A maker of six-axis industrial robots wants a reducer for the elbow of its arm, 4,000 a year, some for new arms and some as spares. They'll buy from us if it drops into their existing castings and a fitter can swap it whole in a customer's plant. They need 114:1, 1,100 N m rated and 2,900 N m peak at the output, and 175 degrees a second at top speed, averaging about 15 rpm. The elbow has no other bearing, so the unit also carries the forearm: 5,100 N sideways, 500 mm out from its middle, which is a tilting moment of 2,550 N m. Lost motion has to stay under 1.5 arcminutes.

It must fit in 255 mm across and 150 mm from the forearm face to the motor end, and weigh no more than 28 kg. The arm has a 199 H7 bore, eighteen M8 threads on a 214 circle and an 8 mm locating pin midway between two of them. The forearm brings a 100 mm spigot and twelve M14 screws on a 146 circle. The motor has its own brake and resolver. Its shaft sits 11.02 mm off the joint axis and ends in a 15.5 mm bore with an M8 thread at the bottom. The motor side is open to the arm's oil, 5 to 70 °C, and no oil may get out on the forearm side. Cables run outside the joint, and the arm has the end stops.

I want it out of our door at a works cost of 1,200 dollars or less. We're a precision machining shop for gears and bearings, but our grinders only do rounds and flats, and we can't mill anything once it's hard.

---

**Getting to 114:1 with the motor 11 mm off centre**

At 175 degrees a second the output turns at 29 rpm, so the motor runs at 3,330 rpm. If I assume 87% efficiency, the motor gives 2,900 / (114 × 0.87) = 29 N m at peak. The hard part is the output end: 1.5 arcminutes at an 85 mm radius is only 0.037 mm of play.

A planetary output stage has to fit two tooth meshes in series into that 0.037 mm. With four planets at a 60 mm radius, each carries 2,900 / 0.060 / 4 = 12 kN, half of it at each mesh on one or two teeth. Its sun, planets and ring all need ground flanks, which we can't do. A cycloidal stage spreads the load over many round pins at once, and round pins can be bought. I choose that.

One cycloidal stage could in theory give the whole ratio, but it would need 115 pins. On a 175 mm circle they would stand 4.8 mm apart, closer than the 5 mm pins are thick. The offset motor needs a gear pair anyway, so I split the ratio: 29/15 in spur gears, then 59 in the cycloid, 114.07 in all.

The 11.02 mm offset decides the form of the gear pair. Two external gears would share 11.02 mm between their radii and leave a pinion radius of 3.8 mm, smaller than the motor's bore. With an internal gear the radii differ by 11.02 mm instead, so the pinion works at 11.8 mm and its peak tooth force is 29 / 0.0118 = 2.5 kN. The teeth are module 1.5. The pinion is 16MnCr5, hobbed and case-hardened. The gear is 42CrMo4, broached before its teeth are hardened.

**One eccentric, two discs**

Sixty pins of 5 mm stand on the 175 circle, and each disc has 59 lobes. The throw is 1.1 mm. At 87.5 / 60 = 1.46 mm the path of the pins' centres comes to a cusp, and a smaller throw raises the force on the eccentric. At rated torque each disc pushes on it with 1,100 / 59 / 2 / 0.0011 = 8.5 kN across the throw, and about 13 kN once the radial part is added.

Three cranks further out would share that force, but they mean three shafts and six bearings. The cost aim settles it: one central shaft, sixteen 12 × 12 rollers per disc running directly on shaft and disc, and two 40 × 62 × 15 taper bearings. Two opposed discs balance each other's force. A third would add 16 mm of height, leaving 1.5 mm under the limit, and one more disc to finish outside. The carrier's holes repeat after half a turn, so both discs are the same piece.

Ten 12 mm pins with loose rollers take the torque out of the discs, through holes larger than the rollers by twice the throw. If they were evenly spaced, the worst pin would see 1,450 / (0.0615 × 2.5) = 9.4 kN at peak. Held only in the flange, with the upper disc 23 mm away, it would bend at about 1,280 MPa. So the pins are pressed into the output flange and also supported in a carrier plate above. With both ends held I estimate up to 670 MPa, still to be tested. Four posts on the flange pass through windows in the discs and tie the two halves together.

**The gearbox is also the elbow's bearing**

Two rows of forty-two 10 mm balls run on a 171 circle, 52 mm apart, at 45 degrees. Back to back, their load lines meet the axis 52 + 171 = 223 mm apart. The forearm then loads the rows with 2,550 / 0.223 ± 5,100 / 2, or 14.0 and 8.9 kN. Face to face the spread would be 119 mm and the worse row would carry 24 kN.

Bought bearings would put extra rings inside the 199 bore and onto the bill. I grind the inner raceways straight into flange and plate, both 42CrMo4 with induction-hardened tracks. The outer raceways have shoulders bored to 172. In a one-piece housing those shoulders would block the tool for the pin grooves, which reach 180 across. So the housing is a stack: a C45 seal housing, a 100Cr6 bearing ring, the 42CrMo4 pin ring and a 100Cr6 spigot ring. The two race rings are pressed into the pin ring, and their lips keep the ring pins in place. The arm's eighteen M8 screws clamp the lower three rings. At peak each must hold 2,900 / 0.107 / 18 = 1.5 kN by friction.

**Fits, and what our machines can't hold**

Play at the output adds up from flank, groove, eccentric and drive rollers: 2 × 0.005 / 64.9 + 2 × 0.003 / 54 rad = 0.9 arcminutes. The spur pair adds 0.2. This needs pins and rollers sorted in classes of 0.002.

At 4,000 a year the large rings are forged and turned. The pin grooves are reamed as whole holes and then bored open, so the pin ring is quenched and tempered but gets no hard skin. Their position has to be within 0.005, which needs a jig borer or an indexing grinder from outside. At 0.025 the most loaded pin would bear twice as much. The discs' lobes and drive holes must be finished after hardening, also outside. The eccentric shaft asks 0.004 in position where our grinder holds 0.007, so its grinding needs a better machine from outside too.

**Putting it together and keeping the oil in**

The flange lies face down and takes the lower cup, drive pins and lower balls. The housing goes over it, then the ring pins, drive rollers, lower disc, spacer, shaft and upper disc. The spigot ring, upper balls, preload shim and plate close it. The shim between posts and plate sets the main bearings' preload. A second shim under a screwed retainer sets the taper bearings. Hub and internal gear follow at the motor end.

A 170 × 190 lip seal and a centre cap close the forearm side, and O-rings seal the two lower housing joints and the arm's bore. A side plug drains the space between lip seal and lower bearing. No cables or sensors pass through. Four M8 threads in the plate take eye bolts for lifting the unit. Six more, on flats in the pin ring's rim, are for hanging it with its axis level. They lie 61 mm from the forearm face and the centre of gravity about 54, so the unit hangs some 3 degrees out of level. One M8 eye bolt to DIN 580 carries 140 kg if it is pulled straight, so the unit is stood on its rim before it is hoisted. The six threads are at most 80 degrees apart, and a swing of the upper arm by 40 degrees or less brings one to the top. The pinion is packed loose and drawn into the motor shaft by an M8 screw.

**Against the brief**

- Ratio: 29/15 × 59 = 114.07 against 114. A controller set to exactly 114 would be 0.1 degree out after half a turn, so the buyer has to confirm the ratio it uses.
- Torque: to be tested at 1,100 and 2,900 N m. I estimate up to 2,060 MPa between lobes and pins at peak.
- Speed: the eccentric runs at 1,720 rpm at 175 degrees a second. Heat is to be tested.
- Forearm load: to be tested. The outer raceways reach round to 83 degrees, so that the contact can climb under tilt.
- Lost motion: 1.1 arcminutes of free play by calculation, against 1.5. To be tested under load, and it depends on the outside operations.
- Size: met, 230 across against 255 and 132.5 long against 150.
- Mass: met by estimate. The pieces add up to about 25 kg, over the 23 I aimed for but under the 28 allowed.
- Arm, forearm and motor connections: the nominal sizes match, but not all fits are shown. The 199 spigot spans two rings that may lie 0.046 mm off each other, while h7 in H7 can leave no clearance, so their limits must be tightened. The locating pin's hole still needs a fit on its drawing. The pinion's grip at 29 N m has to be worked out, once the buyer gives the motor bore's limits; its M8 screw isn't in the model yet. The heads of the arm's M8 screws stand about 6 mm past the forearm face on the 214 circle, so room for them in the forearm has to be checked.
- Whole-unit swap: to be tested in an arm. The pinion is changed at the motor. The plate's eye bolts face into the arm and must come out before the unit goes in. As 25 kg could drop on the fitter there, for that step the unit hangs from a hoist by an eye bolt in the pin ring's rim, which stays outside the arm, until the arm's screws hold it. The test also has to show that eye bolt and hook find room beside the arm's casting.
- 5 to 70 °C and oil tightness: to be tested.
- Works cost: not costed, so 1,200 dollars isn't shown. Pieces, assembly and outside work must be priced before release. Identical discs, a single eccentric, integral raceways and bought rollers serve it; the outside finishing works against it.
- 4,000 a year: depends on outside capacity for discs, pin rings and eccentric shafts, which we still have to secure.

Of the shaft's bearings, the eccentric rollers wear out first. With a rating of 75 kN against 13 kN, they last (75/13)^(10/3) = 344 million turns, about 6,400 hours at rated torque and 15 rpm. The taper bearings last (34/5)^(10/3) = 596 million turns. All four counted together give (2 × 344^-1.125 + 2 × 596^-1.125)^(-1/1.125) = 127 million, about 2,350 hours. The brief names no life, so that stays open until the buyer does. If it's longer, the rollers and taper bearings must be made larger.

design.py (build123d, millimetres) builds the pieces and their assembly, and ends with product, the parts list, where each made piece names the folder of its shop programs. Its other words: bodies: what moves as one, the first standing still; joins: how the copies of a body hold; joints: a tree, each at 0 in the pose drawn; couples: gears, screws, belts and cables; order: each copy with the way it comes from, and how far; show: about six seconds of the product at work; stands: false if it is held, hung or bolted down; mounted: what a wall, door or bench holds; beside: lies by the product; part_of: the larger machine; yearly: how many are made in a year; spec: the ratings, loads, sizes and flows of such a product; tolerances: datums, sizes and fits that matter, by piece. Part 1 of 2:

FILE: design.py
"""Elbow reducer of an industrial robot arm: an internal spur stage, a two-disc cycloidal stage and the joint's main bearings."""

import math
from collections import namedtuple
from itertools import accumulate

from build123d import *


LEAD = 0.5  # chamfer on pilots, bores and handled edges
BREAK = 0.3  # chamfer on small edges and hole mouths
ROOT_R = 0.5  # radius in the corners of hardened and moulded pieces
PIN_PRESS = 0.02  # holes that grip a dowel pin are finished so much under size
Thread = namedtuple("Thread", "d pitch core clear")  # core: tap drill; clear: clearance hole
M4, M5, M6 = Thread(4, 0.7, 3.3, 4.5), Thread(5, 0.8, 4.2, 5.5), Thread(6, 1, 5, 6.6)
M8, M10_FINE, M14 = Thread(8, 1.25, 6.8, 9), Thread(10, 1, 9, 11), Thread(14, 2, 12, 15.5)

# Housing: three stacked rings and the spigot ring
HOUSING_D = 230
HOUSING_Z = 2  # the output face stands proud of the housing
SEAL_HOUSING_H, FOOT_H, WAIST_D = 35, 12, 229
BEARING_RING_H = 12.5
PIN_RING_H, BOLT_FLANGE_H = 37.5, 22.5
SPIGOT_RING_H, SPIGOT_D = 15, 199
RIM_EDGE = 1
PILOT_D, PILOT_PRESS, LOWER_LIP_PLAY = 186, 0.04, 0.16  # both race rings are pressed into the pin ring
LOWER_LIP_H, UPPER_LIP_H, SPIGOT_LIP_H, LIP_ROOM = 2.5, 2.7, 4.2, 0.5  # the ring pins stand between the lips, which clear the discs
BOLT_CIRCLE, BOLT_HOLES = 214, 18
LIFT_ANGLES, LOCATING_D, PORT_ANGLE = (170, 350), 8, 250
TIE_ANGLES, TIE_SCREW_L, TIE_BORE_DEPTH, TIE_THREAD_L = (50, 130, 230, 310), 50, 7, 12
DOWEL_ANGLES, DOWEL_D, DOWEL_L, DOWEL_DEPTH, DOWEL_PLAY = (90, 290), 6, 30, 9.5, 0.1  # uneven, so the rings stack one way only
RIM_CIRCLE, RIM_HOLES = 189, 8
LIFT_THREAD_L, RIM_THREAD_L, PORT_THREAD_L = 14, 5, 10
HANG_ANGLES, HANG_FLAT = (30, 70, 150, 210, 270, 330), 0.6  # eye bolts in the pin ring's rim: the unit hangs from one as it goes into the arm
SPIGOT_GROOVE_Z, SPIGOT_GROOVE_W, SPIGOT_GROOVE_D, SPIGOT_CORD = 32.5, 3.3, 195, 2.5
SPIGOT_O_RING_BORE = 190  # as sold: it is stretched into its groove (ISO 3601-2)
FACE_GROOVE_CIRCLE, FACE_GROOVE_W, FACE_GROOVE_DEPTH, FACE_CORD = 195, 3, 1.5, 2
SEAL_D, SEAL_OD, SEAL_W, SEAL_DEPTH = 170, 190, 13, 17  # lip seal of DIN 3760 form AS
PORT_Z, PORT_SPOT_D, PORT_SPOT_DEPTH = 26.5, 15, 4.5  # port for a DIN 908 plug
PLUG_COLLAR_D, PLUG_COLLAR_T, PLUG_L, PLUG_KEY, PLUG_RING_T = 14, 3, 8, 5, 1

# Main bearings: two rows of balls at 45 degrees, back to back
BALL_CIRCLE = 171
BALL_D, BALLS, BALL_SPAN = 10, 42, 52
RACE_R, CONTACT_ANGLE = 5.15, 45
RACE_SHIFT = (RACE_R - BALL_D / 2) * math.cos(math.radians(CONTACT_ANGLE))  # how far a groove's centre lies off the ball's, each way
RACE_SHOULDER_D = 172  # the outer raceways reach 83 degrees
OUTER_RACE_D = BALL_CIRCLE + 2 * (RACE_R - RACE_SHIFT)
INNER_RACE_D = BALL_CIRCLE - 2 * (RACE_R - RACE_SHIFT)
SHIM_T, SHIM_OD, SHIM_ID, SHIM_PLAY = 0.5, 158, 83, 0.2  # between posts and plate, picked in steps of 0.01 to preload both rows
CAGE_H, CAGE_W, CAGE_RIM_W, CAGE_RIM_H, CAGE_POCKET_D = 14, 8.6, 2.5, 3, 10.4  # with room to swell
CAGE_PARTING_W, CAGE_PARTING_H = 2.5, 12  # the cone on which its mould parts
DRAFT = 1  # degrees, on the moulded cages

# Cycloidal stage. Ring pins and rollers are sorted in classes of 0.002 and picked to give each fit its play.
# Free play at the output: 2 x (flank 0.002 + groove 0.001 + eccentric 0.002) / 64.9 + 2 x drive roller 0.003 / 54 = 0.9 arcminutes, and 0.2 from the first stage
GROOVE_PLAY, ECCENTRIC_PLAY, ROLLER_BORE_PLAY, ROLLER_SKIN_PLAY = 0.002, 0.004, 0.004, 0.002  # on the diameter
FLANK_PLAY, TIP_PLAY = 0.002, 0.01  # of a lobe at its longest lever; and at tip and root, for run-out, throw error and warmth
PIN_CIRCLE, RING_PINS, RING_PIN_D, RING_PIN_L, THROW = 175, 60, 5, 29.8, 1.1
PIN_GROOVE_D = RING_PIN_D + GROOVE_PLAY
LOBES = RING_PINS - 1
LOBE_SHIFT = (TIP_PLAY - FLANK_PLAY) / (1 - math.sqrt(1 - (2 * THROW * RING_PINS / PIN_CIRCLE) ** 2))
LOBE_CIRCLE = PIN_CIRCLE - 2 * LOBE_SHIFT  # the lobes are generated on a slightly smaller circle,
LOBE_OFFSET = RING_PIN_D / 2 + TIP_PLAY - LOBE_SHIFT  # by a slightly smaller pin
DISC_T, DISC_BORE, DISC_PLAY = 13.9, 84, 0.1
SPACER_T, SPACER_OD, SPACER_ID = 2, 169.6, 158
STACK_H = 2 * (DISC_T + DISC_PLAY) + SPACER_T
DRIVE_CIRCLE, DRIVE_ANGLES = 123, (11, 68.5, 90, 111.5, 169, 191, 248.5, 270, 291.5, 349)
DRIVE_PIN_D, DRIVE_PIN_L, DRIVE_PIN_SEAT, PIN_ROOM = 12, 45, 10, 0.8  # borne at both ends; their seats end above the flange's hardened band
DRIVE_ROLLER_D, DRIVE_ROLLER_L = 16, 29.8
DRIVE_ROLLER_ID, DRIVE_ROLLER_OD = DRIVE_PIN_D + ROLLER_BORE_PLAY, DRIVE_ROLLER_D - ROLLER_SKIN_PLAY
DRIVE_HOLE_D = DRIVE_ROLLER_D + 2 * THROW

# Carrier: output flange with four posts, and the plate
FLANGE_H, FLANGE_NOSE_D, FLANGE_NOSE_H = 52.5, 166, 5  # the nose centres the sleeve over which the DIN 3760 lip seal is fitted
RECESS_D, RECESS_DEPTH = 100, 20  # centres the driven link
OUTPUT_CIRCLE, OUTPUT_HOLES, OUTPUT_THREAD_L = 146, 12, 21
CAP_W, CAP_SEAT_Z, SHOULDER_D = 8, 29, 56
POST_CIRCLE, POST_ANGLES, POST_SCREW_ANGLE = 138, (40, 140, 220, 320), 10
POST_W, POST_ROOM = 14, 0.5
WINDOW_W = POST_W + 2 * (THROW + POST_ROOM)
POST_SCREW_L, POST_THREAD_L = 25, 15
POST_DOWEL_D, POST_DOWEL_L, POST_DOWEL_DEPTH = 8, 30, 14  # ISO 8735, with an M5 thread to pull it by
M6_BORE_D, M6_BORE_DEPTH = 11, 6.5
PLATE_H, PLATE_RIM_H, PLATE_RIM_ID, PLATE_RIM_D = 18, 1, 154, 171
SPOT_D, SPOT_CIRCLE, SPOT_DEPTH = 18, 130, 0.2
EYE_HOLES = 4  # for DIN 580 eye bolts, shank 13; two open onto drive pins, 13.5 down, and also jack the plate off
EYE_THREAD_L, EYE_DRILLED = 13.5, 15.5
PLATE_PIN_DEPTH = DRIVE_PIN_L - DRIVE_PIN_SEAT - STACK_H - SHIM_T + PIN_ROOM
# The drive pins' holes are bored before the raceways are hardened, and keep IT8 through it. Both fits hold over that whole band:
FLANGE_PIN_D = DRIVE_PIN_D - 0.03  # 0.012 to 0.048 tight
PLATE_PIN_D = DRIVE_PIN_D + 0.06  # 0.056 to 0.091 of play, for both halves' position zones; the upper disc's loaded pins bear here by the rated torque
DRIVE_PIN_ZONE = 0.025  # position of those holes; the pins spring by what exceeds the rollers' play, with about 0.5 kN
RELIEF_D, RELIEF_H = 82, 3  # room for a thrust washer in each half
RETAINER_D, RETAINER_T = 83, 6
RETAINER_BORE, RETAINER_CIRCLE, RETAINER_SCREWS = 62.2, 71, 6
RETAINER_SCREW_L, RETAINER_THREAD_L, M4_SINK_D = 12, 8, 9.2

# Eccentric shaft. At the rated 1100 N m each roller set bears 13 kN (rating 75 kN) and each taper bearing 5 kN (rating 34 kN)
BEARING_D, BEARING_OD, BEARING_W, CUP_W = 40, 62, 15, 12  # taper roller bearing 32908
CUP_RACE_D, CUP_ANGLE, TAPER_ROLLER_D, TAPER_ROLLERS = 53.4, 11, 4.7, 26
JOURNAL_D, CUP_SEAT_D = BEARING_D + 0.02, BEARING_OD - 0.04  # cones and cups are all pressed: the discs' load runs round the cups
END_SHIM_ID, END_SHIM_T = 56, 1  # picked in steps of 0.01 for 0.01 to 0.03 of preload
SHAFT_L, SHAFT_TAIL, SHAFT_HOLLOW_D, SHAFT_BORE, SHAFT_BORE_DEPTH = 77, 22.5, 18, 20, 6
ECCENTRIC_D, RIB_D = 60, 68
SEAT_D = ECCENTRIC_D - ECCENTRIC_PLAY
ECCENTRIC_W = (STACK_H - SPACER_T) / 2
ROLLER_D, ROLLER_L, ROLLERS = 12, 12, 16
ROLLER_CIRCLE = ECCENTRIC_D + ROLLER_D
COMB_W, COMB_BACK_T, COMB_FINGER_L, COMB_POCKET_D = 6, 1.7, 10, 12.4
WASHER_BORE, WASHER_D, WASHER_T, WASHER_BOSS_D, WASHER_H = BEARING_D + 0.08, 80, 2, 46, 4.5

# Input hub, internal gear and pinion. On the arm's motor the pinion meshes 11.02 off the axis: 29 / 15 x 59 = 114 to 1
HUB_D, HUB_H, HUB_FLOOR_T, HUB_SEAT_Z, HUB_HOLE_D = 86, 17.5, 8, 11.5, 5
HUB_WELL_D, HUB_BOSS_D, HUB_BOSS_H, HUB_PILOT_H = 51, 46, 3, 4
PILOT_PLAY = 0.01  # hub in shaft, gear in hub: together they keep the teeth within their backlash
HUB_CIRCLE, HUB_SCREWS = 30, 8
M5_BORE_D, M5_BORE_DEPTH = 10, 5.5
M5_SCREW_L, SHAFT_THREAD_L = 16, 12.5
GEAR_D, GEAR_T, GEAR_CIRCLE, GEAR_SCREWS, JACK_HOLES = 79, 11, 65, 8, 2
MODULE, GEAR_TEETH, PINION_TEETH = 1.5, 29, 15
PRESSURE_ANGLE, BACKLASH, GEAR_SHIFT, PINION_SHIFT = 20, 0.04, 0.6, 0.2
GEAR_TIP_D = MODULE * (GEAR_TEETH - 2 + 2 * GEAR_SHIFT)
GEAR_FORM_D = MODULE * (GEAR_TEETH + 2 + 2 * GEAR_SHIFT)  # the flanks end here, in a full root radius of a third of the module
FIRST_GAP = 90 + 180 / GEAR_TEETH  # a tooth stands midway between the jacking holes
PINION_TIP_D = MODULE * (PINION_TEETH + 2 + 2 * PINION_SHIFT)
PINION_ROOT_D = MODULE * (PINION_TEETH - 2.5 + 2 * PINION_SHIFT)
PINION_L, PINION_FACE, PINION_SHANK_D, PINION_BORE = 39, 15, 15.5, 8.5
PINION_NECK_D, PINION_NECK_W = 14.5, 1.5  # grinding relief
PINION_SINK_D, PINION_SINK_DEPTH = 13.5, 8  # sinks the head of its ISO 4762 M8 draw screw, clear of the hub's floor

# Heights above the output face
BEARING_RING_Z = HOUSING_Z + SEAL_HOUSING_H
PIN_RING_Z = BEARING_RING_Z + BEARING_RING_H
SPIGOT_RING_Z = PIN_RING_Z + PIN_RING_H
MIDDLE_Z = FLANGE_H + STACK_H / 2
LOWER_BALL_Z, UPPER_BALL_Z = MIDDLE_Z - BALL_SPAN / 2, MIDDLE_Z + BALL_SPAN / 2
POST_TOP_Z = FLANGE_H + STACK_H
PLATE_Z = POST_TOP_Z + SHIM_T
PLATE_FACE_Z = PLATE_Z + PLATE_H
LOWER_CUP_Z, UPPER_CUP_Z = FLANGE_H - WASHER_H - BEARING_W, POST_TOP_Z + WASHER_H + BEARING_W  # their backs
RETAINER_BORE_H = UPPER_CUP_Z + END_SHIM_T - PLATE_FACE_Z
SHAFT_Z = FLANGE_H - SHAFT_TAIL
HUB_Z = SHAFT_Z + SHAFT_L + HUB_BOSS_H
GEAR_Z = HUB_Z + HUB_SEAT_Z

HOUSING_ANGLE, CARRIER_ANGLE = -3, 19.5
THROW_ANGLE = (RING_PINS * HOUSING_ANGLE - LOBES * CARRIER_ANGLE) % 360  # where lobes and pins mesh
HUB_ANGLE = THROW_ANGLE - 90 - 180 / HUB_SCREWS
PINION_AT, PINION_ANGLE = (-31.5, -155), -90

CENTRED_ON_FLOOR = (Align.CENTER, Align.CENTER, Align.MIN)
CENTRED_HANGING = (Align.CENTER, Align.CENTER, Align.MAX)
Corner = namedtuple("Corner", "d z chamfer arc fillet", defaults=(0, 0, 0))  # arc: radius of the edge that ends here, + clockwise


def polar(radius, angle):
    return radius * math.cos(math.radians(angle)), radius * math.sin(math.radians(angle))


def on_circle(circle, angles):
    """Points on a circle of this diameter."""
    return [polar(circle / 2, angle) for angle in angles]


def evenly(count, first=0):
    """Evenly spaced angles; first is counted in pitches."""
    return [(k + first) * 360 / count for k in range(count)]


BOLT_POINTS = on_circle(BOLT_CIRCLE, evenly(BOLT_HOLES))
TIE_POINTS = on_circle(BOLT_CIRCLE, TIE_ANGLES)
DOWEL_POINTS = on_circle(BOLT_CIRCLE, DOWEL_ANGLES)
LIFT_POINTS = on_circle(BOLT_CIRCLE, LIFT_ANGLES)
LOCATING_POINTS = on_circle(BOLT_CIRCLE, [PORT_ANGLE])
RIM_POINTS = on_circle(RIM_CIRCLE, evenly(RIM_HOLES))
RING_PIN_POINTS = on_circle(PIN_CIRCLE, evenly(RING_PINS))
DRIVE_POINTS = on_circle(DRIVE_CIRCLE, DRIVE_ANGLES)
OUTPUT_POINTS = on_circle(OUTPUT_CIRCLE, evenly(OUTPUT_HOLES, 0.5))
POST_DOWEL_POINTS = on_circle(POST_CIRCLE, POST_ANGLES)
POST_SCREW_POINTS = on_circle(POST_CIRCLE, [angle + side * POST_SCREW_ANGLE for angle in POST_ANGLES for side in (-1, 1)])
SPOT_POINTS = on_circle(SPOT_CIRCLE, POST_ANGLES)
EYE_POINTS = on_circle(DRIVE_CIRCLE, evenly(EYE_HOLES))
RETAINER_POINTS = on_circle(RETAINER_CIRCLE, evenly(RETAINER_SCREWS))
ROLLER_POINTS = on_circle(ROLLER_CIRCLE, evenly(ROLLERS))
SHAFT_SCREW_POINTS = on_circle(HUB_CIRCLE, evenly(HUB_SCREWS, 0.5))
HUB_SCREW_POINTS = on_circle(HUB_CIRCLE, evenly(HUB_SCREWS))
GEAR_SCREW_POINTS = on_circle(GEAR_CIRCLE, evenly(GEAR_SCREWS, 0.5))
JACK_POINTS = on_circle(GEAR_CIRCLE, evenly(JACK_HOLES))
SHIM_HOLES = (DRIVE_PIN_D + SHIM_PLAY, DRIVE_POINTS), (POST_DOWEL_D + 2 * SHIM_PLAY, POST_DOWEL_POINTS), (M6.clear, POST_SCREW_POINTS)
PORT_PLANE = Plane(origin=(*polar(WAIST_D / 2 - PORT_SPOT_DEPTH, PORT_ANGLE), PORT_Z), x_dir=(0, 0, 1), z_dir=(*polar(1, PORT_ANGLE), 0))


def half_section(*corners):
    """The half section of a round piece, through corners (diameter, z, chamfer, arc, fillet)."""
    corners = [Corner(*corner) for corner in corners]
    with BuildSketch() as section:
        with BuildLine():
            for last, this in zip(corners[-1:] + corners, corners):
                ends = (last.d / 2, last.z), (this.d / 2, this.z)
                RadiusArc(*ends, this.arc) if this.arc else Line(*ends)
        make_face()
        for corner in corners:
            vertex = section.vertices().sort_by_distance((corner.d / 2, corner.z, 0))[0]
            if corner.chamfer:
                chamfer(vertex, corner.chamfer)
            if corner.fillet:
                fillet(vertex, corner.fillet)
    return Plane.XZ * section.sketch


def root(d, z):
    """A rounded inside corner."""
    return Corner(d, z, fillet=ROOT_R)


def race_rise(across):
    """How far from the balls' plane a raceway ends, at a shoulder this far from the middle of its groove."""
    return math.sqrt(RACE_R**2 - across**2) - RACE_SHIFT


OUTER_RACE_RISE = race_rise((RACE_SHOULDER_D - BALL_CIRCLE) / 2 + RACE_SHIFT)
FLANGE_RACE_RISE = race_rise((BALL_CIRCLE - SEAL_D) / 2 + RACE_SHIFT)
PLATE_RACE_RISE = race_rise((BALL_CIRCLE - PLATE_RIM_D) / 2 + RACE_SHIFT)


def drilled_depth(thread, length):
    """A blind tapped hole is drilled three pitches deeper than its thread."""
    return length + 3 * thread.pitch


def bored(d, depth, edge=BREAK):
    """A hole with a broken mouth, down from z = 0."""
    return Solid.revolve(half_section((0, 0), (d + 2 * edge, 0), (d, -edge), (d, -depth), (0, -depth)).face(), 360, Axis.Z)


def tapped(thread, length, drilled=None):
    """A blind tapped hole with a broken mouth, down from z = 0."""
    floor = -(drilled or drilled_depth(thread, length))
    corners = (0, 0), (thread.d + 2 * BREAK, 0), (thread.d, -BREAK), (thread.d, -length), (thread.core, -length), (thread.core, floor), (0, floor)
    return Solid.revolve(half_section(*corners).face(), 360, Axis.Z)


def ground_pin(d, length, edge):
    with BuildPart() as pin:
        Cylinder(d / 2, length, align=CENTRED_ON_FLOOR)
        chamfer(pin.edges().filter_by(GeomType.CIRCLE), edge)
    return pin.part


def face(z, points, down=False):
    """Places on the face at height z, looking up or down out of the piece."""
    return [Location((x, y, z), (180 if down else 0, 0, 0)) for x, y in points]


def circles(piece, d):
    """The round edges of this diameter, from the lowest up."""
    return piece.edges().filter_by(GeomType.CIRCLE).filter_by(lambda edge: math.isclose(edge.radius, d / 2)).sort_by(Axis.Z)


def post_outline(width):
    """Four curved slots on the posts' circle."""
    with BuildSketch() as slots:
        for angle in POST_ANGLES:
            SlotArc(Edge.make_circle(POST_CIRCLE / 2, start_angle=angle - POST_SCREW_ANGLE, end_angle=angle + POST_SCREW_ANGLE), width)
    return slots.sketch


def post_feet(piece, z, width):
    """The edges where posts of this width stand on the face at z."""
    level = piece.edges().filter_by_position(Axis.Z, z - 0.01, z + 0.01)
    return level.filter_by(lambda edge: abs(math.hypot((edge @ 0.5).X, (edge @ 0.5).Y) - POST_CIRCLE / 2) < width / 2 + 0.1)


def lobe_point(share, offset):
    """A point on one lobe, from valley (share 0) to valley (1), offset inward from the path of the pins' centres."""
    t = share * 2 * math.pi / LOBES
    centre = Vector(LOBE_CIRCLE / 2 * math.cos(t) - THROW * math.cos(RING_PINS * t), LOBE_CIRCLE / 2 * math.sin(t) - THROW * math.sin(RING_PINS * t))
    outward = Vector(LOBE_CIRCLE / 2 * math.cos(t) - THROW * RING_PINS * math.cos(RING_PINS * t), LOBE_CIRCLE / 2 * math.sin(t) - THROW * RING_PINS * math.sin(RING_PINS * t))
    return centre - outward.normalized() * offset


def lobe_outline(z, inset=0):
    """All lobes at the height z, through points that crowd toward the valleys; each flank is one edge."""
    shares = [(1 - math.cos(math.pi * k / 24)) / 2 for k in range(25)]
    points = [lobe_point(share, LOBE_OFFSET + inset) + Vector(0, 0, z) for share in shares]
    run = [0, *accumulate((lobe_point(b, LOBE_OFFSET) - lobe_point(a, LOBE_OFFSET)).length for a, b in zip(shares, shares[1:]))]
    lobe = Edge.make_spline(points, [Vector(-end.Y, end.X).normalized() for end in (points[0], points[-1])], parameters=run, scale=False)
    return Face(Wire([flank.rotate(Axis.Z, angle) for angle in evenly(LOBES) for flank in (lobe.trim(0, 0.5), lobe.trim(0.5, 1))]))


def flank_angle(teeth, shift, thicker, d):
    """Half the angle that an involute tooth spans at diameter d; thicker is added at the pitch circle."""
    alpha = math.radians(PRESSURE_ANGLE)
    at_d = math.acos(min(1, MODULE * teeth * math.cos(alpha) / d))
    at_pitch = (math.pi / 2 + 2 * shift * math.tan(alpha) + thicker / MODULE) / teeth
    return math.degrees(at_pitch + math.tan(alpha) - alpha - math.tan(at_d) + at_d)


def toothed_outline(teeth, shift, thicker, inner_d, outer_d, first=0, rounded=False):
    """Involute teeth between two diameters, one of them at the angle first. Rounded teeth end in one arc from flank to flank."""
    start_d = max(inner_d, MODULE * teeth * math.cos(math.radians(PRESSURE_ANGLE)))
    steps = [start_d + (outer_d - start_d) * (k / 5) ** 1.5 for k in range(6)]
    steps = [inner_d, (inner_d + start_d) / 2, *steps] if start_d > inner_d else steps
    with BuildSketch() as outline:
        with BuildLine():
            for angle in evenly(teeth, first * teeth / 360):
                rising, falling = ([polar(d / 2, angle + side * flank_angle(teeth, shift, thicker, d)) for d in steps] for side in (-1, 1))
                following = polar(inner_d / 2, angle + 360 / teeth - flank_angle(teeth, shift, thicker, inner_d))
                flank = Spline(rising)
                TangentArc(rising[-1], falling[-1], tangent=flank % 1) if rounded else RadiusArc(rising[-1], falling[-1], -outer_d / 2)
                Spline(falling[::-1])
                RadiusArc(falling[0], following, -inner_d / 2)
        make_face()
    return outline.sketch


def gear_opening():
    """The room inside the internal gear: its gaps have the form of external teeth."""
    return toothed_outline(GEAR_TEETH, GEAR_SHIFT, BACKLASH, GEAR_TIP_D, GEAR_FORM_D, first=FIRST_GAP, rounded=True)


def make_seal_housing():
    top = SEAL_HOUSING_H
    with BuildPart() as housing:
        revolve(half_section((SEAL_OD, 0, RIM_EDGE), (HOUSING_D, 0, RIM_EDGE), (HOUSING_D, FOOT_H), (WAIST_D, FOOT_H + LEAD), (WAIST_D, top, BREAK),
                             (PILOT_D, top, LEAD), (PILOT_D, SEAL_DEPTH, LEAD), (SEAL_OD, SEAL_DEPTH)), Axis.Z)
        with BuildSketch(Plane.XY.offset(top)):  # O-ring groove
            Circle((FACE_GROOVE_CIRCLE + FACE_GROOVE_W) / 2)
            Circle((FACE_GROOVE_CIRCLE - FACE_GROOVE_W) / 2, mode=Mode.SUBTRACT)
        extrude(amount=-FACE_GROOVE_DEPTH, mode=Mode.SUBTRACT)
        with Locations(face(0, BOLT_POINTS, down=True)):
            add(bored(M8.clear, top), mode=Mode.SUBTRACT)
        with Locations(face(0, TIE_POINTS, down=True)):
            CounterBoreHole(M6.clear / 2, M6_BORE_D / 2, TIE_BORE_DEPTH, top)
        with Locations(face(top, DOWEL_POINTS)):
            add(bored(DOWEL_D + DOWEL_PLAY, DOWEL_DEPTH), mode=Mode.SUBTRACT)
        with Locations(PORT_PLANE):  # oil port
            Cylinder(PORT_SPOT_D / 2, PORT_SPOT_DEPTH, align=CENTRED_ON_FLOOR, mode=Mode.SUBTRACT)
            Hole(M10_FINE.d / 2, PORT_THREAD_L)
            Hole(M10_FINE.core / 2, (WAIST_D - PILOT_D) / 2)
    return housing.part


def make_bearing_ring():
    top, ball, pilot, lip = BEARING_RING_H, LOWER_BALL_Z - BEARING_RING_Z, PILOT_D + PILOT_PRESS, PILOT_D - LOWER_LIP_PLAY
    with BuildPart() as ring:
        revolve(half_section((OUTER_RACE_D, -LOWER_LIP_H, BREAK), (lip, -LOWER_LIP_H, LEAD), root(lip, 0), (HOUSING_D, 0, BREAK), (HOUSING_D, top, LEAD),
                             root(pilot, top), (pilot, top + UPPER_LIP_H, LEAD), (RACE_SHOULDER_D, top + UPPER_LIP_H, BREAK),
                             (RACE_SHOULDER_D, ball + OUTER_RACE_RISE), Corner(OUTER_RACE_D, ball - RACE_SHIFT, arc=RACE_R)), Axis.Z)
        with Locations(face(top, BOLT_POINTS)):
            Hole(M8.clear / 2)
        with Locations(face(top, TIE_POINTS)):
            Hole(M6.clear / 2)
        with Locations(face(top, DOWEL_POINTS)):
            add(bored(DOWEL_D + DOWEL_PLAY, top), mode=Mode.SUBTRACT)
    return ring.part


GROOVED_FROM = UPPER_LIP_H + LIP_ROOM  # along the pin ring
GROOVED_TO = PIN_RING_H - SPIGOT_LIP_H - LIP_ROOM


def make_pin_ring():
    top, groove_top = PIN_RING_H, SPIGOT_GROOVE_Z + SPIGOT_GROOVE_W
    with BuildPart() as ring:
        revolve(half_section((PILOT_D, 0, LEAD), (HOUSING_D, 0, BREAK), (HOUSING_D, BOLT_FLANGE_H, BREAK), (SPIGOT_D, BOLT_FLANGE_H),
                             (SPIGOT_D, SPIGOT_GROOVE_Z, BREAK), (SPIGOT_GROOVE_D, SPIGOT_GROOVE_Z), (SPIGOT_GROOVE_D, groove_top), (SPIGOT_D, groove_top, BREAK),
                             (SPIGOT_D, top, BREAK), (PILOT_D, top, LEAD), (PILOT_D, GROOVED_TO), (PIN_CIRCLE, GROOVED_TO),
                             (PIN_CIRCLE, GROOVED_FROM), (PILOT_D, GROOVED_FROM)), Axis.Z)
        with Locations(face(GROOVED_TO, RING_PIN_POINTS)):  # half-round grooves
            Hole(PIN_GROOVE_D / 2)
        with BuildSketch():  # O-ring groove
            Circle((FACE_GROOVE_CIRCLE + FACE_GROOVE_W) / 2)
            Circle((FACE_GROOVE_CIRCLE - FACE_GROOVE_W) / 2, mode=Mode.SUBTRACT)
        extrude(amount=FACE_GROOVE_DEPTH, mode=Mode.SUBTRACT)
        with Locations(face(BOLT_FLANGE_H, BOLT_POINTS)):
            add(bored(M8.clear, BOLT_FLANGE_H), mode=Mode.SUBTRACT)
        with Locations(face(BOLT_FLANGE_H, LOCATING_POINTS)):
            add(bored(LOCATING_D, BOLT_FLANGE_H), mode=Mode.SUBTRACT)
        with Locations(face(BOLT_FLANGE_H, LIFT_POINTS)):
            add(tapped(M8, LIFT_THREAD_L), mode=Mode.SUBTRACT)
        with Locations([Rot(0, 0, angle) * Pos(HOUSING_D / 2 - HANG_FLAT, 0, BOLT_FLANGE_H / 2) * Rot(0, 90, 0) for angle in HANG_ANGLES]):  # flats and threads for eye bolts
            Box(2 * BOLT_FLANGE_H, 2 * BOLT_FLANGE_H, 2 * HANG_FLAT, align=CENTRED_ON_FLOOR, mode=Mode.SUBTRACT)
            add(tapped(M8, EYE_THREAD_L), mode=Mode.SUBTRACT)
        with Locations(face(0, TIE_POINTS, down=True)):
            add(tapped(M6, TIE_THREAD_L), mode=Mode.SUBTRACT)
        with Locations(face(0, DOWEL_POINTS, down=True)):
            add(bored(DOWEL_D - PIN_PRESS, DOWEL_DEPTH), mode=Mode.SUBTRACT)
    return ring.part


def make_spigot_ring():
    top, ball, pilot = SPIGOT_RING_H, UPPER_BALL_Z - SPIGOT_RING_Z, PILOT_D + PILOT_PRESS
    with BuildPart() as ring:
        revolve(half_section((RACE_SHOULDER_D, -SPIGOT_LIP_H, BREAK), (pilot, -SPIGOT_LIP_H, LEAD), root(pilot, 0), (SPIGOT_D, 0, BREAK), (SPIGOT_D, top, RIM_EDGE),
                             (OUTER_RACE_D, top, BREAK), (OUTER_RACE_D, ball + RACE_SHIFT), Corner(RACE_SHOULDER_D, ball - OUTER_RACE_RISE, arc=RACE_R)), Axis.Z)
        with Locations(face(top, RIM_POINTS)):
            add(tapped(M4, RIM_THREAD_L), mode=Mode.SUBTRACT)
    return ring.part


def make_output_flange():
    top, relief = FLANGE_H, FLANGE_H - RELIEF_H
    with BuildPart() as flange:
        revolve(half_section((RECESS_D, 0, RIM_EDGE), (FLANGE_NOSE_D, 0), (SEAL_D, FLANGE_NOSE_H), (SEAL_D, LOWER_BALL_Z - FLANGE_RACE_RISE),
                             Corner(INNER_RACE_D, LOWER_BALL_Z + RACE_SHIFT, arc=RACE_R), (INNER_RACE_D, top), (RELIEF_D, top, BREAK), root(RELIEF_D, relief),
                             (CUP_SEAT_D, relief, LEAD), (CUP_SEAT_D, LOWER_CUP_Z), (SHOULDER_D, LOWER_CUP_Z), (SHOULDER_D, CAP_SEAT_Z),
                             (BEARING_OD, CAP_SEAT_Z), (BEARING_OD, RECESS_DEPTH, RIM_EDGE), root(RECESS_D, RECESS_DEPTH)), Axis.Z)
        extrude(Plane.XY.offset(top) * post_outline(POST_W), STACK_H)
        fillet(post_feet(flange, top, POST_W), ROOT_R)
        chamfer(flange.edges().group_by(Axis.Z)[-1], BREAK)
        with Locations(face(POST_TOP_Z, POST_SCREW_POINTS)):
            add(tapped(M6, POST_THREAD_L), mode=Mode.SUBTRACT)
        with Locations(face(POST_TOP_Z, POST_DOWEL_POINTS)):
            add(bored(POST_DOWEL_D - PIN_PRESS, POST_DOWEL_DEPTH), mode=Mode.SUBTRACT)
        with Locations(face(top, DRIVE_POINTS)):
            add(bored(FLANGE_PIN_D, DRIVE_PIN_SEAT + PIN_ROOM), mode=Mode.SUBTRACT)
        with Locations(face(0, OUTPUT_POINTS, down=True)):
            add(tapped(M14, OUTPUT_THREAD_L), mode=Mode.SUBTRACT)
    return flange.part


def make_preload_shim():
    """It drops over the drive pins onto the four posts, and is also the hard face that guides the upper disc"""
    with BuildPart() as shim:
        with BuildSketch():
            Circle(SHIM_OD / 2)
            Circle(SHIM_ID / 2, mode=Mode.SUBTRACT)
            for d, points in SHIM_HOLES:
                with Locations(points):
                    Circle(d / 2, mode=Mode.SUBTRACT)
        extrude(amount=SHIM_T)
    return shim.part


def make_carrier_plate():
    top, ball = PLATE_H + PLATE_RIM_H, UPPER_BALL_Z - PLATE_Z
    spot_face = Solid.revolve(half_section((0, 0), (SPOT_D + 2 * SPOT_DEPTH, 0), (SPOT_D, -SPOT_DEPTH), (0, -SPOT_DEPTH)).face(), 360, Axis.Z)
    with BuildPart() as plate:
        revolve(half_section((RELIEF_D, 0, BREAK), (INNER_RACE_D, 0, RIM_EDGE), (INNER_RACE_D, ball - RACE_SHIFT), Corner(PLATE_RIM_D, ball + PLATE_RACE_RISE, arc=RACE_R),
                             (PLATE_RIM_D, top, BREAK), (PLATE_RIM_ID, top), (PLATE_RIM_ID - 2 * PLATE_RIM_H, PLATE_H), (CUP_SEAT_D, PLATE_H, LEAD),
                             (CUP_SEAT_D, RELIEF_H), root(RELIEF_D, RELIEF_H)), Axis.Z)
        with Locations(face(PLATE_H, SPOT_POINTS)):
            add(spot_face, mode=Mode.SUBTRACT)
        with Locations(face(PLATE_H, POST_SCREW_POINTS)):
            Hole(M6.clear / 2)
            add(bored(M6_BORE_D, M6_BORE_DEPTH, LEAD), mode=Mode.SUBTRACT)
        with Locations(face(PLATE_H - SPOT_DEPTH, POST_DOWEL_POINTS)):
            add(bored(POST_DOWEL_D - PIN_PRESS, PLATE_H), mode=Mode.SUBTRACT)
        with Locations(face(PLATE_H, EYE_POINTS)):
            add(tapped(M8, EYE_THREAD_L, EYE_DRILLED), mode=Mode.SUBTRACT)
        with Locations(face(PLATE_H, RETAINER_POINTS)):
            add(tapped(M4, RETAINER_THREAD_L), mode=Mode.SUBTRACT)
        with Locations(face(0, DRIVE_POINTS, down=True)):
            add(bored(PLATE_PIN_D, PLATE_PIN_DEPTH), mode=Mode.SUBTRACT)
    return plate.part


def make_cycloid_disc():
    """Lobes, drive holes and bore are finished after the quench. At the rated torque 12 to 16 pins carry, at 1260 to 1390 MPa"""
    with BuildPart() as disc:
        loft([lobe_outline(0, BREAK), lobe_outline(BREAK), lobe_outline(DISC_T - BREAK), lobe_outline(DISC_T, BREAK)], ruled=True)  # chamfers lead in between the pins
        with BuildSketch():
            Circle(DISC_BORE / 2)
            with Locations(DRIVE_POINTS):
                Circle(DRIVE_HOLE_D / 2)
            add(post_outline(WINDOW_W))
        extrude(amount=DISC_T, mode=Mode.SUBTRACT)
        chamfer(circles(disc, DISC_BORE), LEAD)
    return disc.part


def make_disc_spacer():
    with BuildPart() as spacer:
        with BuildSketch():
            Circle(SPACER_OD / 2)
            Circle(SPACER_ID / 2, mode=Mode.SUBTRACT)
        extrude(amount=SPACER_T)
    return spacer.part


def make_drive_pin():
    return ground_pin(DRIVE_PIN_D, DRIVE_PIN_L, LEAD)


def make_drive_roller():
    bore, outside = DRIVE_ROLLER_ID, DRIVE_ROLLER_OD
    with BuildPart() as roller:
        revolve(half_section((bore, 0, BREAK), (outside, 0, LEAD), (outside, DRIVE_ROLLER_L, LEAD), (bore, DRIVE_ROLLER_L, BREAK)), Axis.Z)
    return roller.part


def roller_seat(rib_z, way):
    """A seat that runs up (1) or down (-1) from the rib. Its half-round undercut lets the rollers' ends bear flat on the rib."""
    end = rib_z + way * ECCENTRIC_W
    section = half_section((0, rib_z), (SEAT_D, rib_z), Corner(SEAT_D - 2 * ROOT_R, rib_z + way * ROOT_R, arc=way * ROOT_R),
                           Corner(SEAT_D, rib_z + 2 * way * ROOT_R, arc=way * ROOT_R), (SEAT_D, end, LEAD), (0, end))
    return Solid.revolve(section.face(), 360, Axis.Z)


def make_eccentric_shaft():
    rib, pilot_floor = SHAFT_TAIL + ECCENTRIC_W, SHAFT_L - SHAFT_BORE_DEPTH
    with BuildPart() as shaft:
        revolve(half_section((0, 0), (JOURNAL_D, 0, LEAD), (JOURNAL_D, rib), (RIB_D, rib), (RIB_D, rib + SPACER_T), (JOURNAL_D, rib + SPACER_T),
                             (JOURNAL_D, SHAFT_L, LEAD), (SHAFT_BORE, SHAFT_L, LEAD), (SHAFT_BORE, pilot_floor), (0, pilot_floor)), Axis.Z)
        with Locations((THROW, 0)):
            add(roller_seat(rib, -1))
        with Locations((-THROW, 0)):
            add(roller_seat(rib + SPACER_T, 1))
        fillet(circles(shaft, JOURNAL_D)[1:-1], ROOT_R)
        with Locations((0, 0, pilot_floor)):
            Hole(SHAFT_HOLLOW_D / 2)
        with Locations(face(SHAFT_L, SHAFT_SCREW_POINTS)):
            add(tapped(M5, SHAFT_THREAD_L), mode=Mode.SUBTRACT)
    return shaft.part


def make_thrust_washer():
    bore = WASHER_BORE
    with BuildPart() as washer:
        revolve(half_section((bore, 0, LEAD), (WASHER_D, 0, BREAK), (WASHER_D, WASHER_T, BREAK), root(WASHER_BOSS_D, WASHER_T), (WASHER_BOSS_D, WASHER_H, BREAK), (bore, WASHER_H)), Axis.Z)
    return washer.part


def make_roller_cage():
    """A comb: the rollers stand in its pockets, on the back ring at z = 0."""
    lean = 2 * COMB_FINGER_L * math.tan(math.radians(DRAFT))
    inside, outside = ROLLER_CIRCLE - COMB_W, ROLLER_CIRCLE + COMB_W
    with BuildPart(mode=Mode.PRIVATE) as pocket:
        revolve(half_section((0, 0), root(COMB_POCKET_D, 0), (COMB_POCKET_D + lean, COMB_FINGER_L), (0, COMB_FINGER_L)), Axis.Z)
    with BuildPart() as cage:
        revolve(half_section((inside, -COMB_BACK_T), (outside, -COMB_BACK_T), (outside - lean, COMB_FINGER_L), (inside + lean, COMB_FINGER_L)), Axis.Z)
        with PolarLocations(ROLLER_CIRCLE / 2, ROLLERS):
            add(pocket.part, mode=Mode.SUBTRACT)
    return cage.part


def make_ball_cage():
    """A conical cage about the balls' plane, its wide rim up. Each pocket is a socket that opens upward inside the mould's parting
    and downward outside it; the bars keep lips of 0.16 on both sides, past which the ball snaps in."""
    inside, outside, half = BALL_CIRCLE - CAGE_W, BALL_CIRCLE + CAGE_W, CAGE_H / 2
    flare = CAGE_POCKET_D + 2 * CAGE_H * math.tan(math.radians(DRAFT))
    lean = CAGE_PARTING_W * 2 * CAGE_H / CAGE_PARTING_H
    socket = Solid.revolve(half_section((0, -CAGE_POCKET_D / 2), Corner(CAGE_POCKET_D, 0, arc=-CAGE_POCKET_D / 2), (flare, CAGE_H), (0, CAGE_H)).face(), 360, Axis.Z)
    core = Solid.revolve(half_section((0, -CAGE_H), (BALL_CIRCLE - lean, -CAGE_H), (BALL_CIRCLE + lean, CAGE_H), (0, CAGE_H)).face(), 360, Axis.Z)
    place = Pos(0, BALL_CIRCLE / 2)
    with BuildPart(mode=Mode.PRIVATE) as pocket:
        add(place * Rot(0, 0, -90) * socket & core)
        add(place * Rot(180, 0, -90) * socket - core)
    with BuildPart() as cage:
        revolve(half_section((inside, -half), (inside + 2 * CAGE_RIM_W, -half), (outside, half - CAGE_RIM_H), (outside, half),
                             (outside - 2 * CAGE_RIM_W, half), (inside, CAGE_RIM_H - half)), Axis.Z)
        with PolarLocations(0, BALLS, start_angle=-90):
            add(pocket.part, mode=Mode.SUBTRACT)
    return cage.part


def make_end_shim():
    with BuildPart() as shim:
        with BuildSketch():
            Circle(BEARING_OD / 2)
            Circle(END_SHIM_ID / 2, mode=Mode.SUBTRACT)
        extrude(amount=END_SHIM_T)
    return shim.part


def make_bearing_retainer():
    """Its bore takes the upper cup's end and the shim."""
    with BuildPart() as retainer:
        revolve(half_section((RETAINER_BORE, 0, BREAK), (RETAINER_D, 0, LEAD), (RETAINER_D, RETAINER_T, BREAK), (SHOULDER_D, RETAINER_T, BREAK),
                             (SHOULDER_D, RETAINER_BORE_H), (RETAINER_BORE, RETAINER_BORE_H)), Axis.Z)
        with Locations(face(RETAINER_T, RETAINER_POINTS)):
            CounterSinkHole(M4.clear / 2, M4_SINK_D / 2, counter_sink_angle=90)
    return retainer.part


def make_input_hub():
    pilot, nose = SHAFT_BORE - PILOT_PLAY, -HUB_BOSS_H - HUB_PILOT_H
    with BuildPart() as hub:
        revolve(half_section((HUB_HOLE_D, nose), (pilot, nose, LEAD), (pilot, -HUB_BOSS_H), (HUB_BOSS_D, -HUB_BOSS_H, LEAD), (HUB_BOSS_D, 0), (HUB_D, 0, LEAD),
                             (HUB_D, HUB_H, RIM_EDGE), (GEAR_D, HUB_H, BREAK), (GEAR_D, HUB_SEAT_Z), (HUB_WELL_D, HUB_SEAT_Z, BREAK),
                             (HUB_WELL_D, HUB_FLOOR_T), (HUB_HOLE_D, HUB_FLOOR_T)), Axis.Z)
        with Locations(face(HUB_FLOOR_T, HUB_SCREW_POINTS)):
            CounterBoreHole(M5.clear / 2, M5_BORE_D / 2, M5_BORE_DEPTH)
        with Locations(face(HUB_SEAT_Z, GEAR_SCREW_POINTS)):
            add(bored(M5.d, HUB_SEAT_Z), mode=Mode.SUBTRACT)
    return hub.part


def make_internal_gear():
    pilot = GEAR_D - PILOT_PLAY
    with BuildPart() as gear:
        revolve(half_section((0, 0), (pilot, 0, LEAD), (pilot, GEAR_T, BREAK), (GEAR_TIP_D + 2 * BREAK, GEAR_T), (GEAR_TIP_D - 2 * BREAK, GEAR_T - 2 * BREAK), (0, GEAR_T - 2 * BREAK)), Axis.Z)
        extrude(gear_opening(), GEAR_T, dir=(0, 0, 1), mode=Mode.SUBTRACT)
        with Locations(face(GEAR_T, GEAR_SCREW_POINTS)):
            CounterBoreHole(M5.clear / 2, M5_BORE_D / 2, M5_BORE_DEPTH)
        with Locations(face(GEAR_T, JACK_POINTS)):  # jacking threads
            add(bored(M5.d, GEAR_T), mode=Mode.SUBTRACT)
    return gear.part


def make_pinion():
    neck = PINION_FACE + PINION_NECK_W
    with BuildPart() as pinion:
        extrude(toothed_outline(PINION_TEETH, PINION_SHIFT, -BACKLASH, PINION_ROOT_D, PINION_TIP_D), PINION_FACE, dir=(0, 0, 1))
        fillet(pinion.edges().filter_by(Axis.Z).filter_by(lambda edge: math.hypot(edge.center().X, edge.center().Y) < PINION_ROOT_D / 2 + 0.1), 0.38 * MODULE)
        revolve(half_section((PINION_TIP_D - 2 * LEAD, 0), (PINION_TIP_D + 2 * LEAD, 0), (PINION_TIP_D + 2 * LEAD, 2 * LEAD)), Axis.Z, mode=Mode.SUBTRACT)  # leads into mesh
        revolve(half_section((0, PINION_FACE), (PINION_NECK_D, PINION_FACE), (PINION_NECK_D, neck), (PINION_SHANK_D, neck), (PINION_SHANK_D, PINION_L, LEAD), (0, PINION_L)), Axis.Z)
        with Locations((0, 0, PINION_L)):  # for the screw that draws it into the motor shaft
            CounterSinkHole(PINION_BORE / 2, PINION_BORE / 2 + LEAD, counter_sink_angle=90)
        revolve(half_section((0, 0), (PINION_SINK_D + 2 * BREAK, 0), (PINION_SINK_D, BREAK), root(PINION_SINK_D, PINION_SINK_DEPTH), (0, PINION_SINK_DEPTH)), Axis.Z, mode=Mode.SUBTRACT)
    return pinion.part


# Bought parts


def cap_screw(thread, length, head_d, key):
    """ISO 4762."""
    with BuildPart() as screw:
        revolve(half_section((0, -length), (thread.d, -length, 0.6), (thread.d, 0), (head_d, 0), (head_d, thread.d, LEAD), (0, thread.d)), Axis.Z)
        with BuildSketch(Plane.XY.offset(thread.d)):
            RegularPolygon(key / 2, 6, major_radius=False)
        extrude(amount=-0.55 * thread.d, mode=Mode.SUBTRACT)
    return screw.part


def make_housing_screw():
    return cap_screw(M6, TIE_SCREW_L, head_d=10, key=5)


def make_carrier_screw():
    return cap_screw(M6, POST_SCREW_L, head_d=10, key=5)


def make_hub_screw():
    return cap_screw(M5, M5_SCREW_L, head_d=8.5, key=4)


def make_retainer_screw():
    """ISO 10642."""
    head_d, key = 2.24 * M4.d, 2.5
    with BuildPart() as screw:
        revolve(half_section((0, -RETAINER_SCREW_L), (M4.d, -RETAINER_SCREW_L, 0.4), (M4.d, (M4.d - head_d) / 2), (head_d, 0), (0, 0)), Axis.Z)
        with BuildSketch():
            RegularPolygon(key / 2, 6, major_radius=False)
        extrude(amount=-1.8, mode=Mode.SUBTRACT)
    return screw.part


def make_ring_pin():
    return ground_pin(RING_PIN_D, RING_PIN_L, BREAK)


def make_eccentric_roller():
    return ground_pin(ROLLER_D, ROLLER_L, BREAK)


def make_housing_dowel():
    return ground_pin(DOWEL_D, DOWEL_L, LEAD)


def make_carrier_dowel():
    with BuildPart() as dowel:
        add(ground_pin(POST_DOWEL_D, POST_DOWEL_L, LEAD))
        with Locations((0, 0, POST_DOWEL_L)):
            add(tapped(M5, POST_DOWEL_D), mode=Mode.SUBTRACT)
    return dowel.part


def make_ball():
    with BuildPart() as ball:
        Sphere(BALL_D / 2)
    return ball.part


def make_shaft_bearing_cup():
    """Its back lies on z = 0."""
    race, flare = CUP_RACE_D + 0.04, 2 * CUP_W * math.tan(math.radians(CUP_ANGLE))
    with BuildPart() as cup:
        revolve(half_section((race, 0), (BEARING_OD, 0, 0.6), (BEARING_OD, CUP_W, BREAK), (race + flare, CUP_W)), Axis.Z)
    return cup.part


def make_shaft_bearing_cone():
    """Placed like its cup. Rollers and cage are drawn in one with the ring"""
    apex = -CUP_RACE_D / 2 / math.tan(math.radians(CUP_ANGLE))  # where raceways and rollers meet on the axis
    low, high = 2, BEARING_W - 3  # the ribs
    middle = (low + high) / 2 - apex
    taper = TAPER_ROLLER_D / 2 / middle
    lean = math.radians(CUP_ANGLE) - taper

    def race(z):
        return 2 * (z - apex) * math.tan(lean - taper) + 0.1

    def cage(z):
        return 2 * (z - apex) * math.tan(lean) + 0.2 * TAPER_ROLLER_D

    with BuildPart() as cone:
        revolve(half_section((BEARING_D, 0, BREAK), (race(low) + 1, 0), (race(low) + 1, low), (race(low), low), (race(high), high),
                             (race(high) + 3, high), (race(high) + 3, BEARING_W), (BEARING_D, BEARING_W, 0.6)), Axis.Z)
        revolve(half_section((cage(low - 1), low - 1), (cage(low - 1) + 1.4, low - 1), (cage(high + 1) + 1.4, high + 1), (cage(high + 1), high + 1)), Axis.Z)
        along, length = middle / math.cos(lean), high - low - 1.2
        with Locations([Rot(0, 0, angle) * Pos(0, 0, apex) * Rot(0, math.degrees(lean), 0) * Pos(0, 0, along) for angle in evenly(TAPER_ROLLERS)]):
            Cone((along - length / 2) * taper, (along + length / 2) * taper, length)
    return cone.part


def make_lip_seal():
    """The air side lies on z = 0. Lips and rubber case are drawn as they sit, without their oversize"""
    r, room, w = SEAL_D / 2, (SEAL_OD - SEAL_D) / 2, SEAL_W
    case = [(0.93, 0), (1, 0.1), (1, 0.9), (0.93, 1), (0.76, 1), (0.72, 0.95), (0.72, 0.28)]
    lips = [(0.3, 0.28), (0.25, 0.42), (0.3, 0.56), (0.3, 0.76), (0.36, 0.8), (0.36, 0.88), (0.3, 0.95), (0.23, 0.95), (0, 0.72), (0.205, 0.28), (0.21, 0.18), (0, 0.1), (0, 0.04), (0.22, 0)]
    with BuildPart() as seal:
        with BuildSketch(Plane.XZ):
            Polygon(*[(r + a * room, b * w) for a, b in case], *[(r + a * w, b * w) for a, b in lips], align=None)
            with Locations((r + 0.34 * w, 0.66 * w)):  # garter spring
                Circle(0.07 * w)
        revolve(axis=Axis.Z)
    return seal.part

def make_centre_cap():
    """Its rubber rim is drawn as it sits, without its oversize"""
    wall = 2
    with BuildPart() as cap:
        revolve(half_section((0, 0), (BEARING_OD, 0, LEAD), (BEARING_OD, CAP_W, LEAD), (BEARING_OD - 2 * wall, CAP_W), (BEARING_OD - 2 * wall, wall), (0, wall)), Axis.Z)
    return cap.part


def o_ring(bore, cord):
    with BuildPart() as ring:
        Torus((bore + cord) / 2, cord / 2)
    return ring.part


def make_spigot_o_ring():
    """Drawn stretched, as it sits."""
    return o_ring(SPIGOT_GROOVE_D, SPIGOT_CORD)


def make_housing_o_ring():
    return o_ring(FACE_GROOVE_CIRCLE - FACE_CORD, FACE_CORD)


def make_oil_plug():
    neck_d, neck_l = M10_FINE.d - 1.6 * M10_FINE.pitch, 1.5 * M10_FINE.pitch
    with BuildPart() as plug:
        revolve(half_section((0, -PLUG_L), (M10_FINE.d, -PLUG_L, 0.7), (M10_FINE.d, -neck_l), (neck_d, -neck_l), (neck_d, 0),
                             (PLUG_COLLAR_D, 0), (PLUG_COLLAR_D, PLUG_COLLAR_T, LEAD), (0, PLUG_COLLAR_T)), Axis.Z)
        with BuildSketch(Plane.XY.offset(PLUG_COLLAR_T)):
            RegularPolygon(PLUG_KEY / 2, 6, major_radius=False)
        extrude(amount=-PLUG_KEY, mode=Mode.SUBTRACT)
    return plug.part


def make_plug_ring():
    with BuildPart() as ring:
        with BuildSketch():
            Circle(PLUG_COLLAR_D / 2)
            Circle(M10_FINE.d / 2 + 0.1, mode=Mode.SUBTRACT)
        extrude(amount=PLUG_RING_T)
    return ring.part


# Places
HOUSING, CARRIER, SHAFT, HUB = (Rot(0, 0, angle) for angle in (HOUSING_ANGLE, CARRIER_ANGLE, THROW_ANGLE, HUB_ANGLE))
LOWER_SEAT, UPPER_SEAT = (Pos(*polar(side * THROW, THROW_ANGLE)) for side in (1, -1))
PORT = HOUSING * Pos(0, 0, HOUSING_Z) * PORT_PLANE.location
OVER = Rot(180, 0, 0)
LOWER_ROLLER_Z, UPPER_ROLLER_Z = FLANGE_H + DISC_PLAY + COMB_BACK_T, POST_TOP_Z - DISC_PLAY - COMB_BACK_T  # on the combs' backs
SHAFT_BEARINGS = Pos(0, 0, LOWER_CUP_Z), Pos(0, 0, UPPER_CUP_Z) * OVER
BALL_ANGLES = evenly(BALLS)

if __name__ == "__main__":
    disc, ball, ball_cage, roller, roller_cage, washer = make_cycloid_disc(), make_ball(), make_ball_cage(), make_eccentric_roller(), make_roller_cage(), make_thrust_washer()
    ring_pin, drive_pin, drive_roller, face_ring = make_ring_pin(), make_drive_pin(), make_drive_roller(), make_housing_o_ring()
    housing_screw, carrier_screw, hub_screw, retainer_screw = make_housing_screw(), make_carrier_screw(), make_hub_screw(), make_retainer_screw()
    housing_dowel, carrier_dowel = make_housing_dowel(), make_carrier_dowel()
    cup, cone = make_shaft_bearing_cup(), make_shaft_bearing_cone()
    assembly = Compound(children=[
        HOUSING * Pos(0, 0, PIN_RING_Z) * make_pin_ring(),  # Pin ring-1
        HOUSING * Pos(0, 0, BEARING_RING_Z) * make_bearing_ring(),  # Bearing ring-1
        HOUSING * Pos(0, 0, HOUSING_Z) * make_seal_housing(),  # Seal housing-1
        HOUSING * Rot(0, 0, LIFT_ANGLES[0]) * Pos(0, 0, SPIGOT_RING_Z) * make_spigot_ring(),  # Spigot ring-1
        *[HOUSING * place * housing_screw for place in face(HOUSING_Z + TIE_BORE_DEPTH, TIE_POINTS, down=True)],  # Housing screw, thread lock
        *[HOUSING * place * housing_dowel for place in face(BEARING_RING_Z + (BEARING_RING_H - DOWEL_L) / 2, DOWEL_POINTS)],  # Housing dowel
        Pos(0, 0, BEARING_RING_Z - FACE_GROOVE_DEPTH / 2) * face_ring,  # Housing O-ring-1
        Pos(0, 0, PIN_RING_Z + FACE_GROOVE_DEPTH / 2) * face_ring,  # Housing O-ring-2
        Pos(0, 0, PIN_RING_Z + SPIGOT_GROOVE_Z + SPIGOT_GROOVE_W / 2) * make_spigot_o_ring(),  # Spigot O-ring-1
        Pos(0, 0, HOUSING_Z + SEAL_DEPTH - SEAL_W) * make_lip_seal(),  # Lip seal-1
        PORT * make_plug_ring(),  # Plug sealing ring-1
        PORT * Pos(0, 0, PLUG_RING_T) * make_oil_plug(),  # Oil plug-1
        *[HOUSING * place * ring_pin for place in face(MIDDLE_Z - RING_PIN_L / 2, RING_PIN_POINTS)],  # Ring pin
        Pos(0, 0, LOWER_BALL_Z) * OVER * ball_cage,  # Ball cage-1
        Pos(0, 0, UPPER_BALL_Z) * ball_cage,  # Ball cage-2
        *[place * ball for z in (LOWER_BALL_Z, UPPER_BALL_Z) for place in face(z, on_circle(BALL_CIRCLE, BALL_ANGLES))],  # Main bearing ball
        CARRIER * make_output_flange(),  # Output flange-1
        CARRIER * Pos(0, 0, POST_TOP_Z) * make_preload_shim(),  # Preload shim-1
        CARRIER * Pos(0, 0, PLATE_Z) * make_carrier_plate(),  # Carrier plate-1
        *[CARRIER * place * carrier_screw for place in face(PLATE_FACE_Z - M6_BORE_DEPTH, POST_SCREW_POINTS)],  # Carrier screw, thread lock
        *[CARRIER * place * carrier_dowel for place in face(PLATE_FACE_Z - LEAD - POST_DOWEL_L, POST_DOWEL_POINTS)],  # Carrier dowel
        *[CARRIER * place * drive_pin for place in face(FLANGE_H - DRIVE_PIN_SEAT, DRIVE_POINTS)],  # Drive pin
        *[CARRIER * place * drive_roller for place in face(MIDDLE_Z - DRIVE_ROLLER_L / 2, DRIVE_POINTS)],  # Drive roller
        Pos(0, 0, CAP_SEAT_Z - CAP_W) * make_centre_cap(),  # Centre cap-1
        CARRIER * Pos(0, 0, PLATE_FACE_Z) * make_bearing_retainer(),  # Bearing retainer-1
        *[CARRIER * place * retainer_screw for place in face(PLATE_FACE_Z + RETAINER_T - (M4_SINK_D - 2.24 * M4.d) / 2, RETAINER_POINTS)],  # Retainer screw, thread lock
        LOWER_SEAT * CARRIER * Pos(0, 0, MIDDLE_Z - SPACER_T / 2 - DISC_T) * disc,  # Cycloid disc-1
        UPPER_SEAT * CARRIER * Rot(0, 0, 180) * Pos(0, 0, MIDDLE_Z + SPACER_T / 2) * disc,  # Cycloid disc-2
        Pos(0, 0, MIDDLE_Z - SPACER_T / 2) * make_disc_spacer(),  # Disc spacer-1
        SHAFT * Pos(0, 0, SHAFT_Z) * make_eccentric_shaft(),  # Eccentric shaft-1
        LOWER_SEAT * Pos(0, 0, LOWER_ROLLER_Z) * roller_cage,  # Roller cage-1
        UPPER_SEAT * Pos(0, 0, UPPER_ROLLER_Z) * OVER * roller_cage,  # Roller cage-2
        *[LOWER_SEAT * place * roller for place in face(LOWER_ROLLER_Z, ROLLER_POINTS)],  # Eccentric roller
        *[UPPER_SEAT * place * roller for place in face(UPPER_ROLLER_Z, ROLLER_POINTS, down=True)],  # Eccentric roller
        Pos(0, 0, FLANGE_H) * OVER * washer,  # Thrust washer-1
        Pos(0, 0, POST_TOP_Z) * washer,  # Thrust washer-2
        *[place * cup for place in SHAFT_BEARINGS],  # Shaft bearing cup
        *[place * cone for place in SHAFT_BEARINGS],  # Shaft bearing cone
        Pos(0, 0, UPPER_CUP_Z) * make_end_shim(),  # End shim-1
        HUB * Pos(0, 0, HUB_Z) * make_input_hub(),  # Input hub-1
        *[HUB * place * hub_screw for place in face(HUB_Z + HUB_FLOOR_T - M5_BORE_DEPTH, HUB_SCREW_POINTS)],  # Hub screw, thread lock
        HUB * Pos(0, 0, GEAR_Z) * make_internal_gear(),  # Internal gear-1
        *[HUB * place * hub_screw for place in face(GEAR_Z + GEAR_T - M5_BORE_DEPTH, GEAR_SCREW_POINTS)],  # Gear screw, thread lock
        Pos(*PINION_AT) * Rot(0, 0, PINION_ANGLE) * make_pinion(),  # Pinion-1
    ])


def copies(name, count, first=1):
    return [f"{name}-{k}" for k in range(first, first + count)]


def made(name, material, finish, **more):
    return {name: {"folder": name.lower().replace(" ", "_"), "material": material, "finish": finish, **more}}


def put(names, way, travel):
    return {"put": [names] if isinstance(names, str) else names, "from": way, "travel": travel}


def ball_set(name, cage, balls, side):
    """Made up aside: each ball snaps into its pocket square to the cage's wall, from outside (1) or inside (-1)."""
    slope = (CAGE_W - CAGE_RIM_W) / (CAGE_H - CAGE_RIM_H)
    return {"group": name, "steps": [{"put": [cage]}, *[put(ball, [*polar(side, angle), slope], 2 * BALL_D) for ball, angle in zip(balls, BALL_ANGLES)]]}


def turned(angle):
    """The input turns so far, and the cages roll along."""
    balls = -angle / RING_PINS * (1 - BALL_D * math.cos(math.radians(CONTACT_ANGLE)) / BALL_CIRCLE) / 2
    rollers = -angle * (1 + ROLLER_D / ROLLER_CIRCLE) / 2
    return {"input": angle, "lower balls": balls, "upper balls": balls, "lower rollers": rollers, "upper rollers": rollers}


def pin_holes(points, z, d, size="H7", position=0.03):
    """Holes on their true places."""
    return [{"at": [round(x, 3), round(y, 3), z], "d": d, "size": size, "position": position} for x, y in points]


def round_fit(d, z, size, ra=0.8, x=0, **position):
    """A bore or spigot about the piece's axis, or x off it."""
    return {"at": [x, d / 2, z], "size": size, "ra": ra, **position}


def level(d, z, place):
    """A plane face, by a point on the circle d."""
    return {"at": [0, d / 2, z], "place": place}


def drawing(seat, register, *features, angle=3):
    """A piece's limits, from the face that it seats on and the round that centres it, each as (diameter, z) at an angle clear of all holes."""
    return {"general": "ISO 2768-mK", "datums": [[*polar(d / 2, angle), z] for d, z in (seat, register)], "features": list(features)}
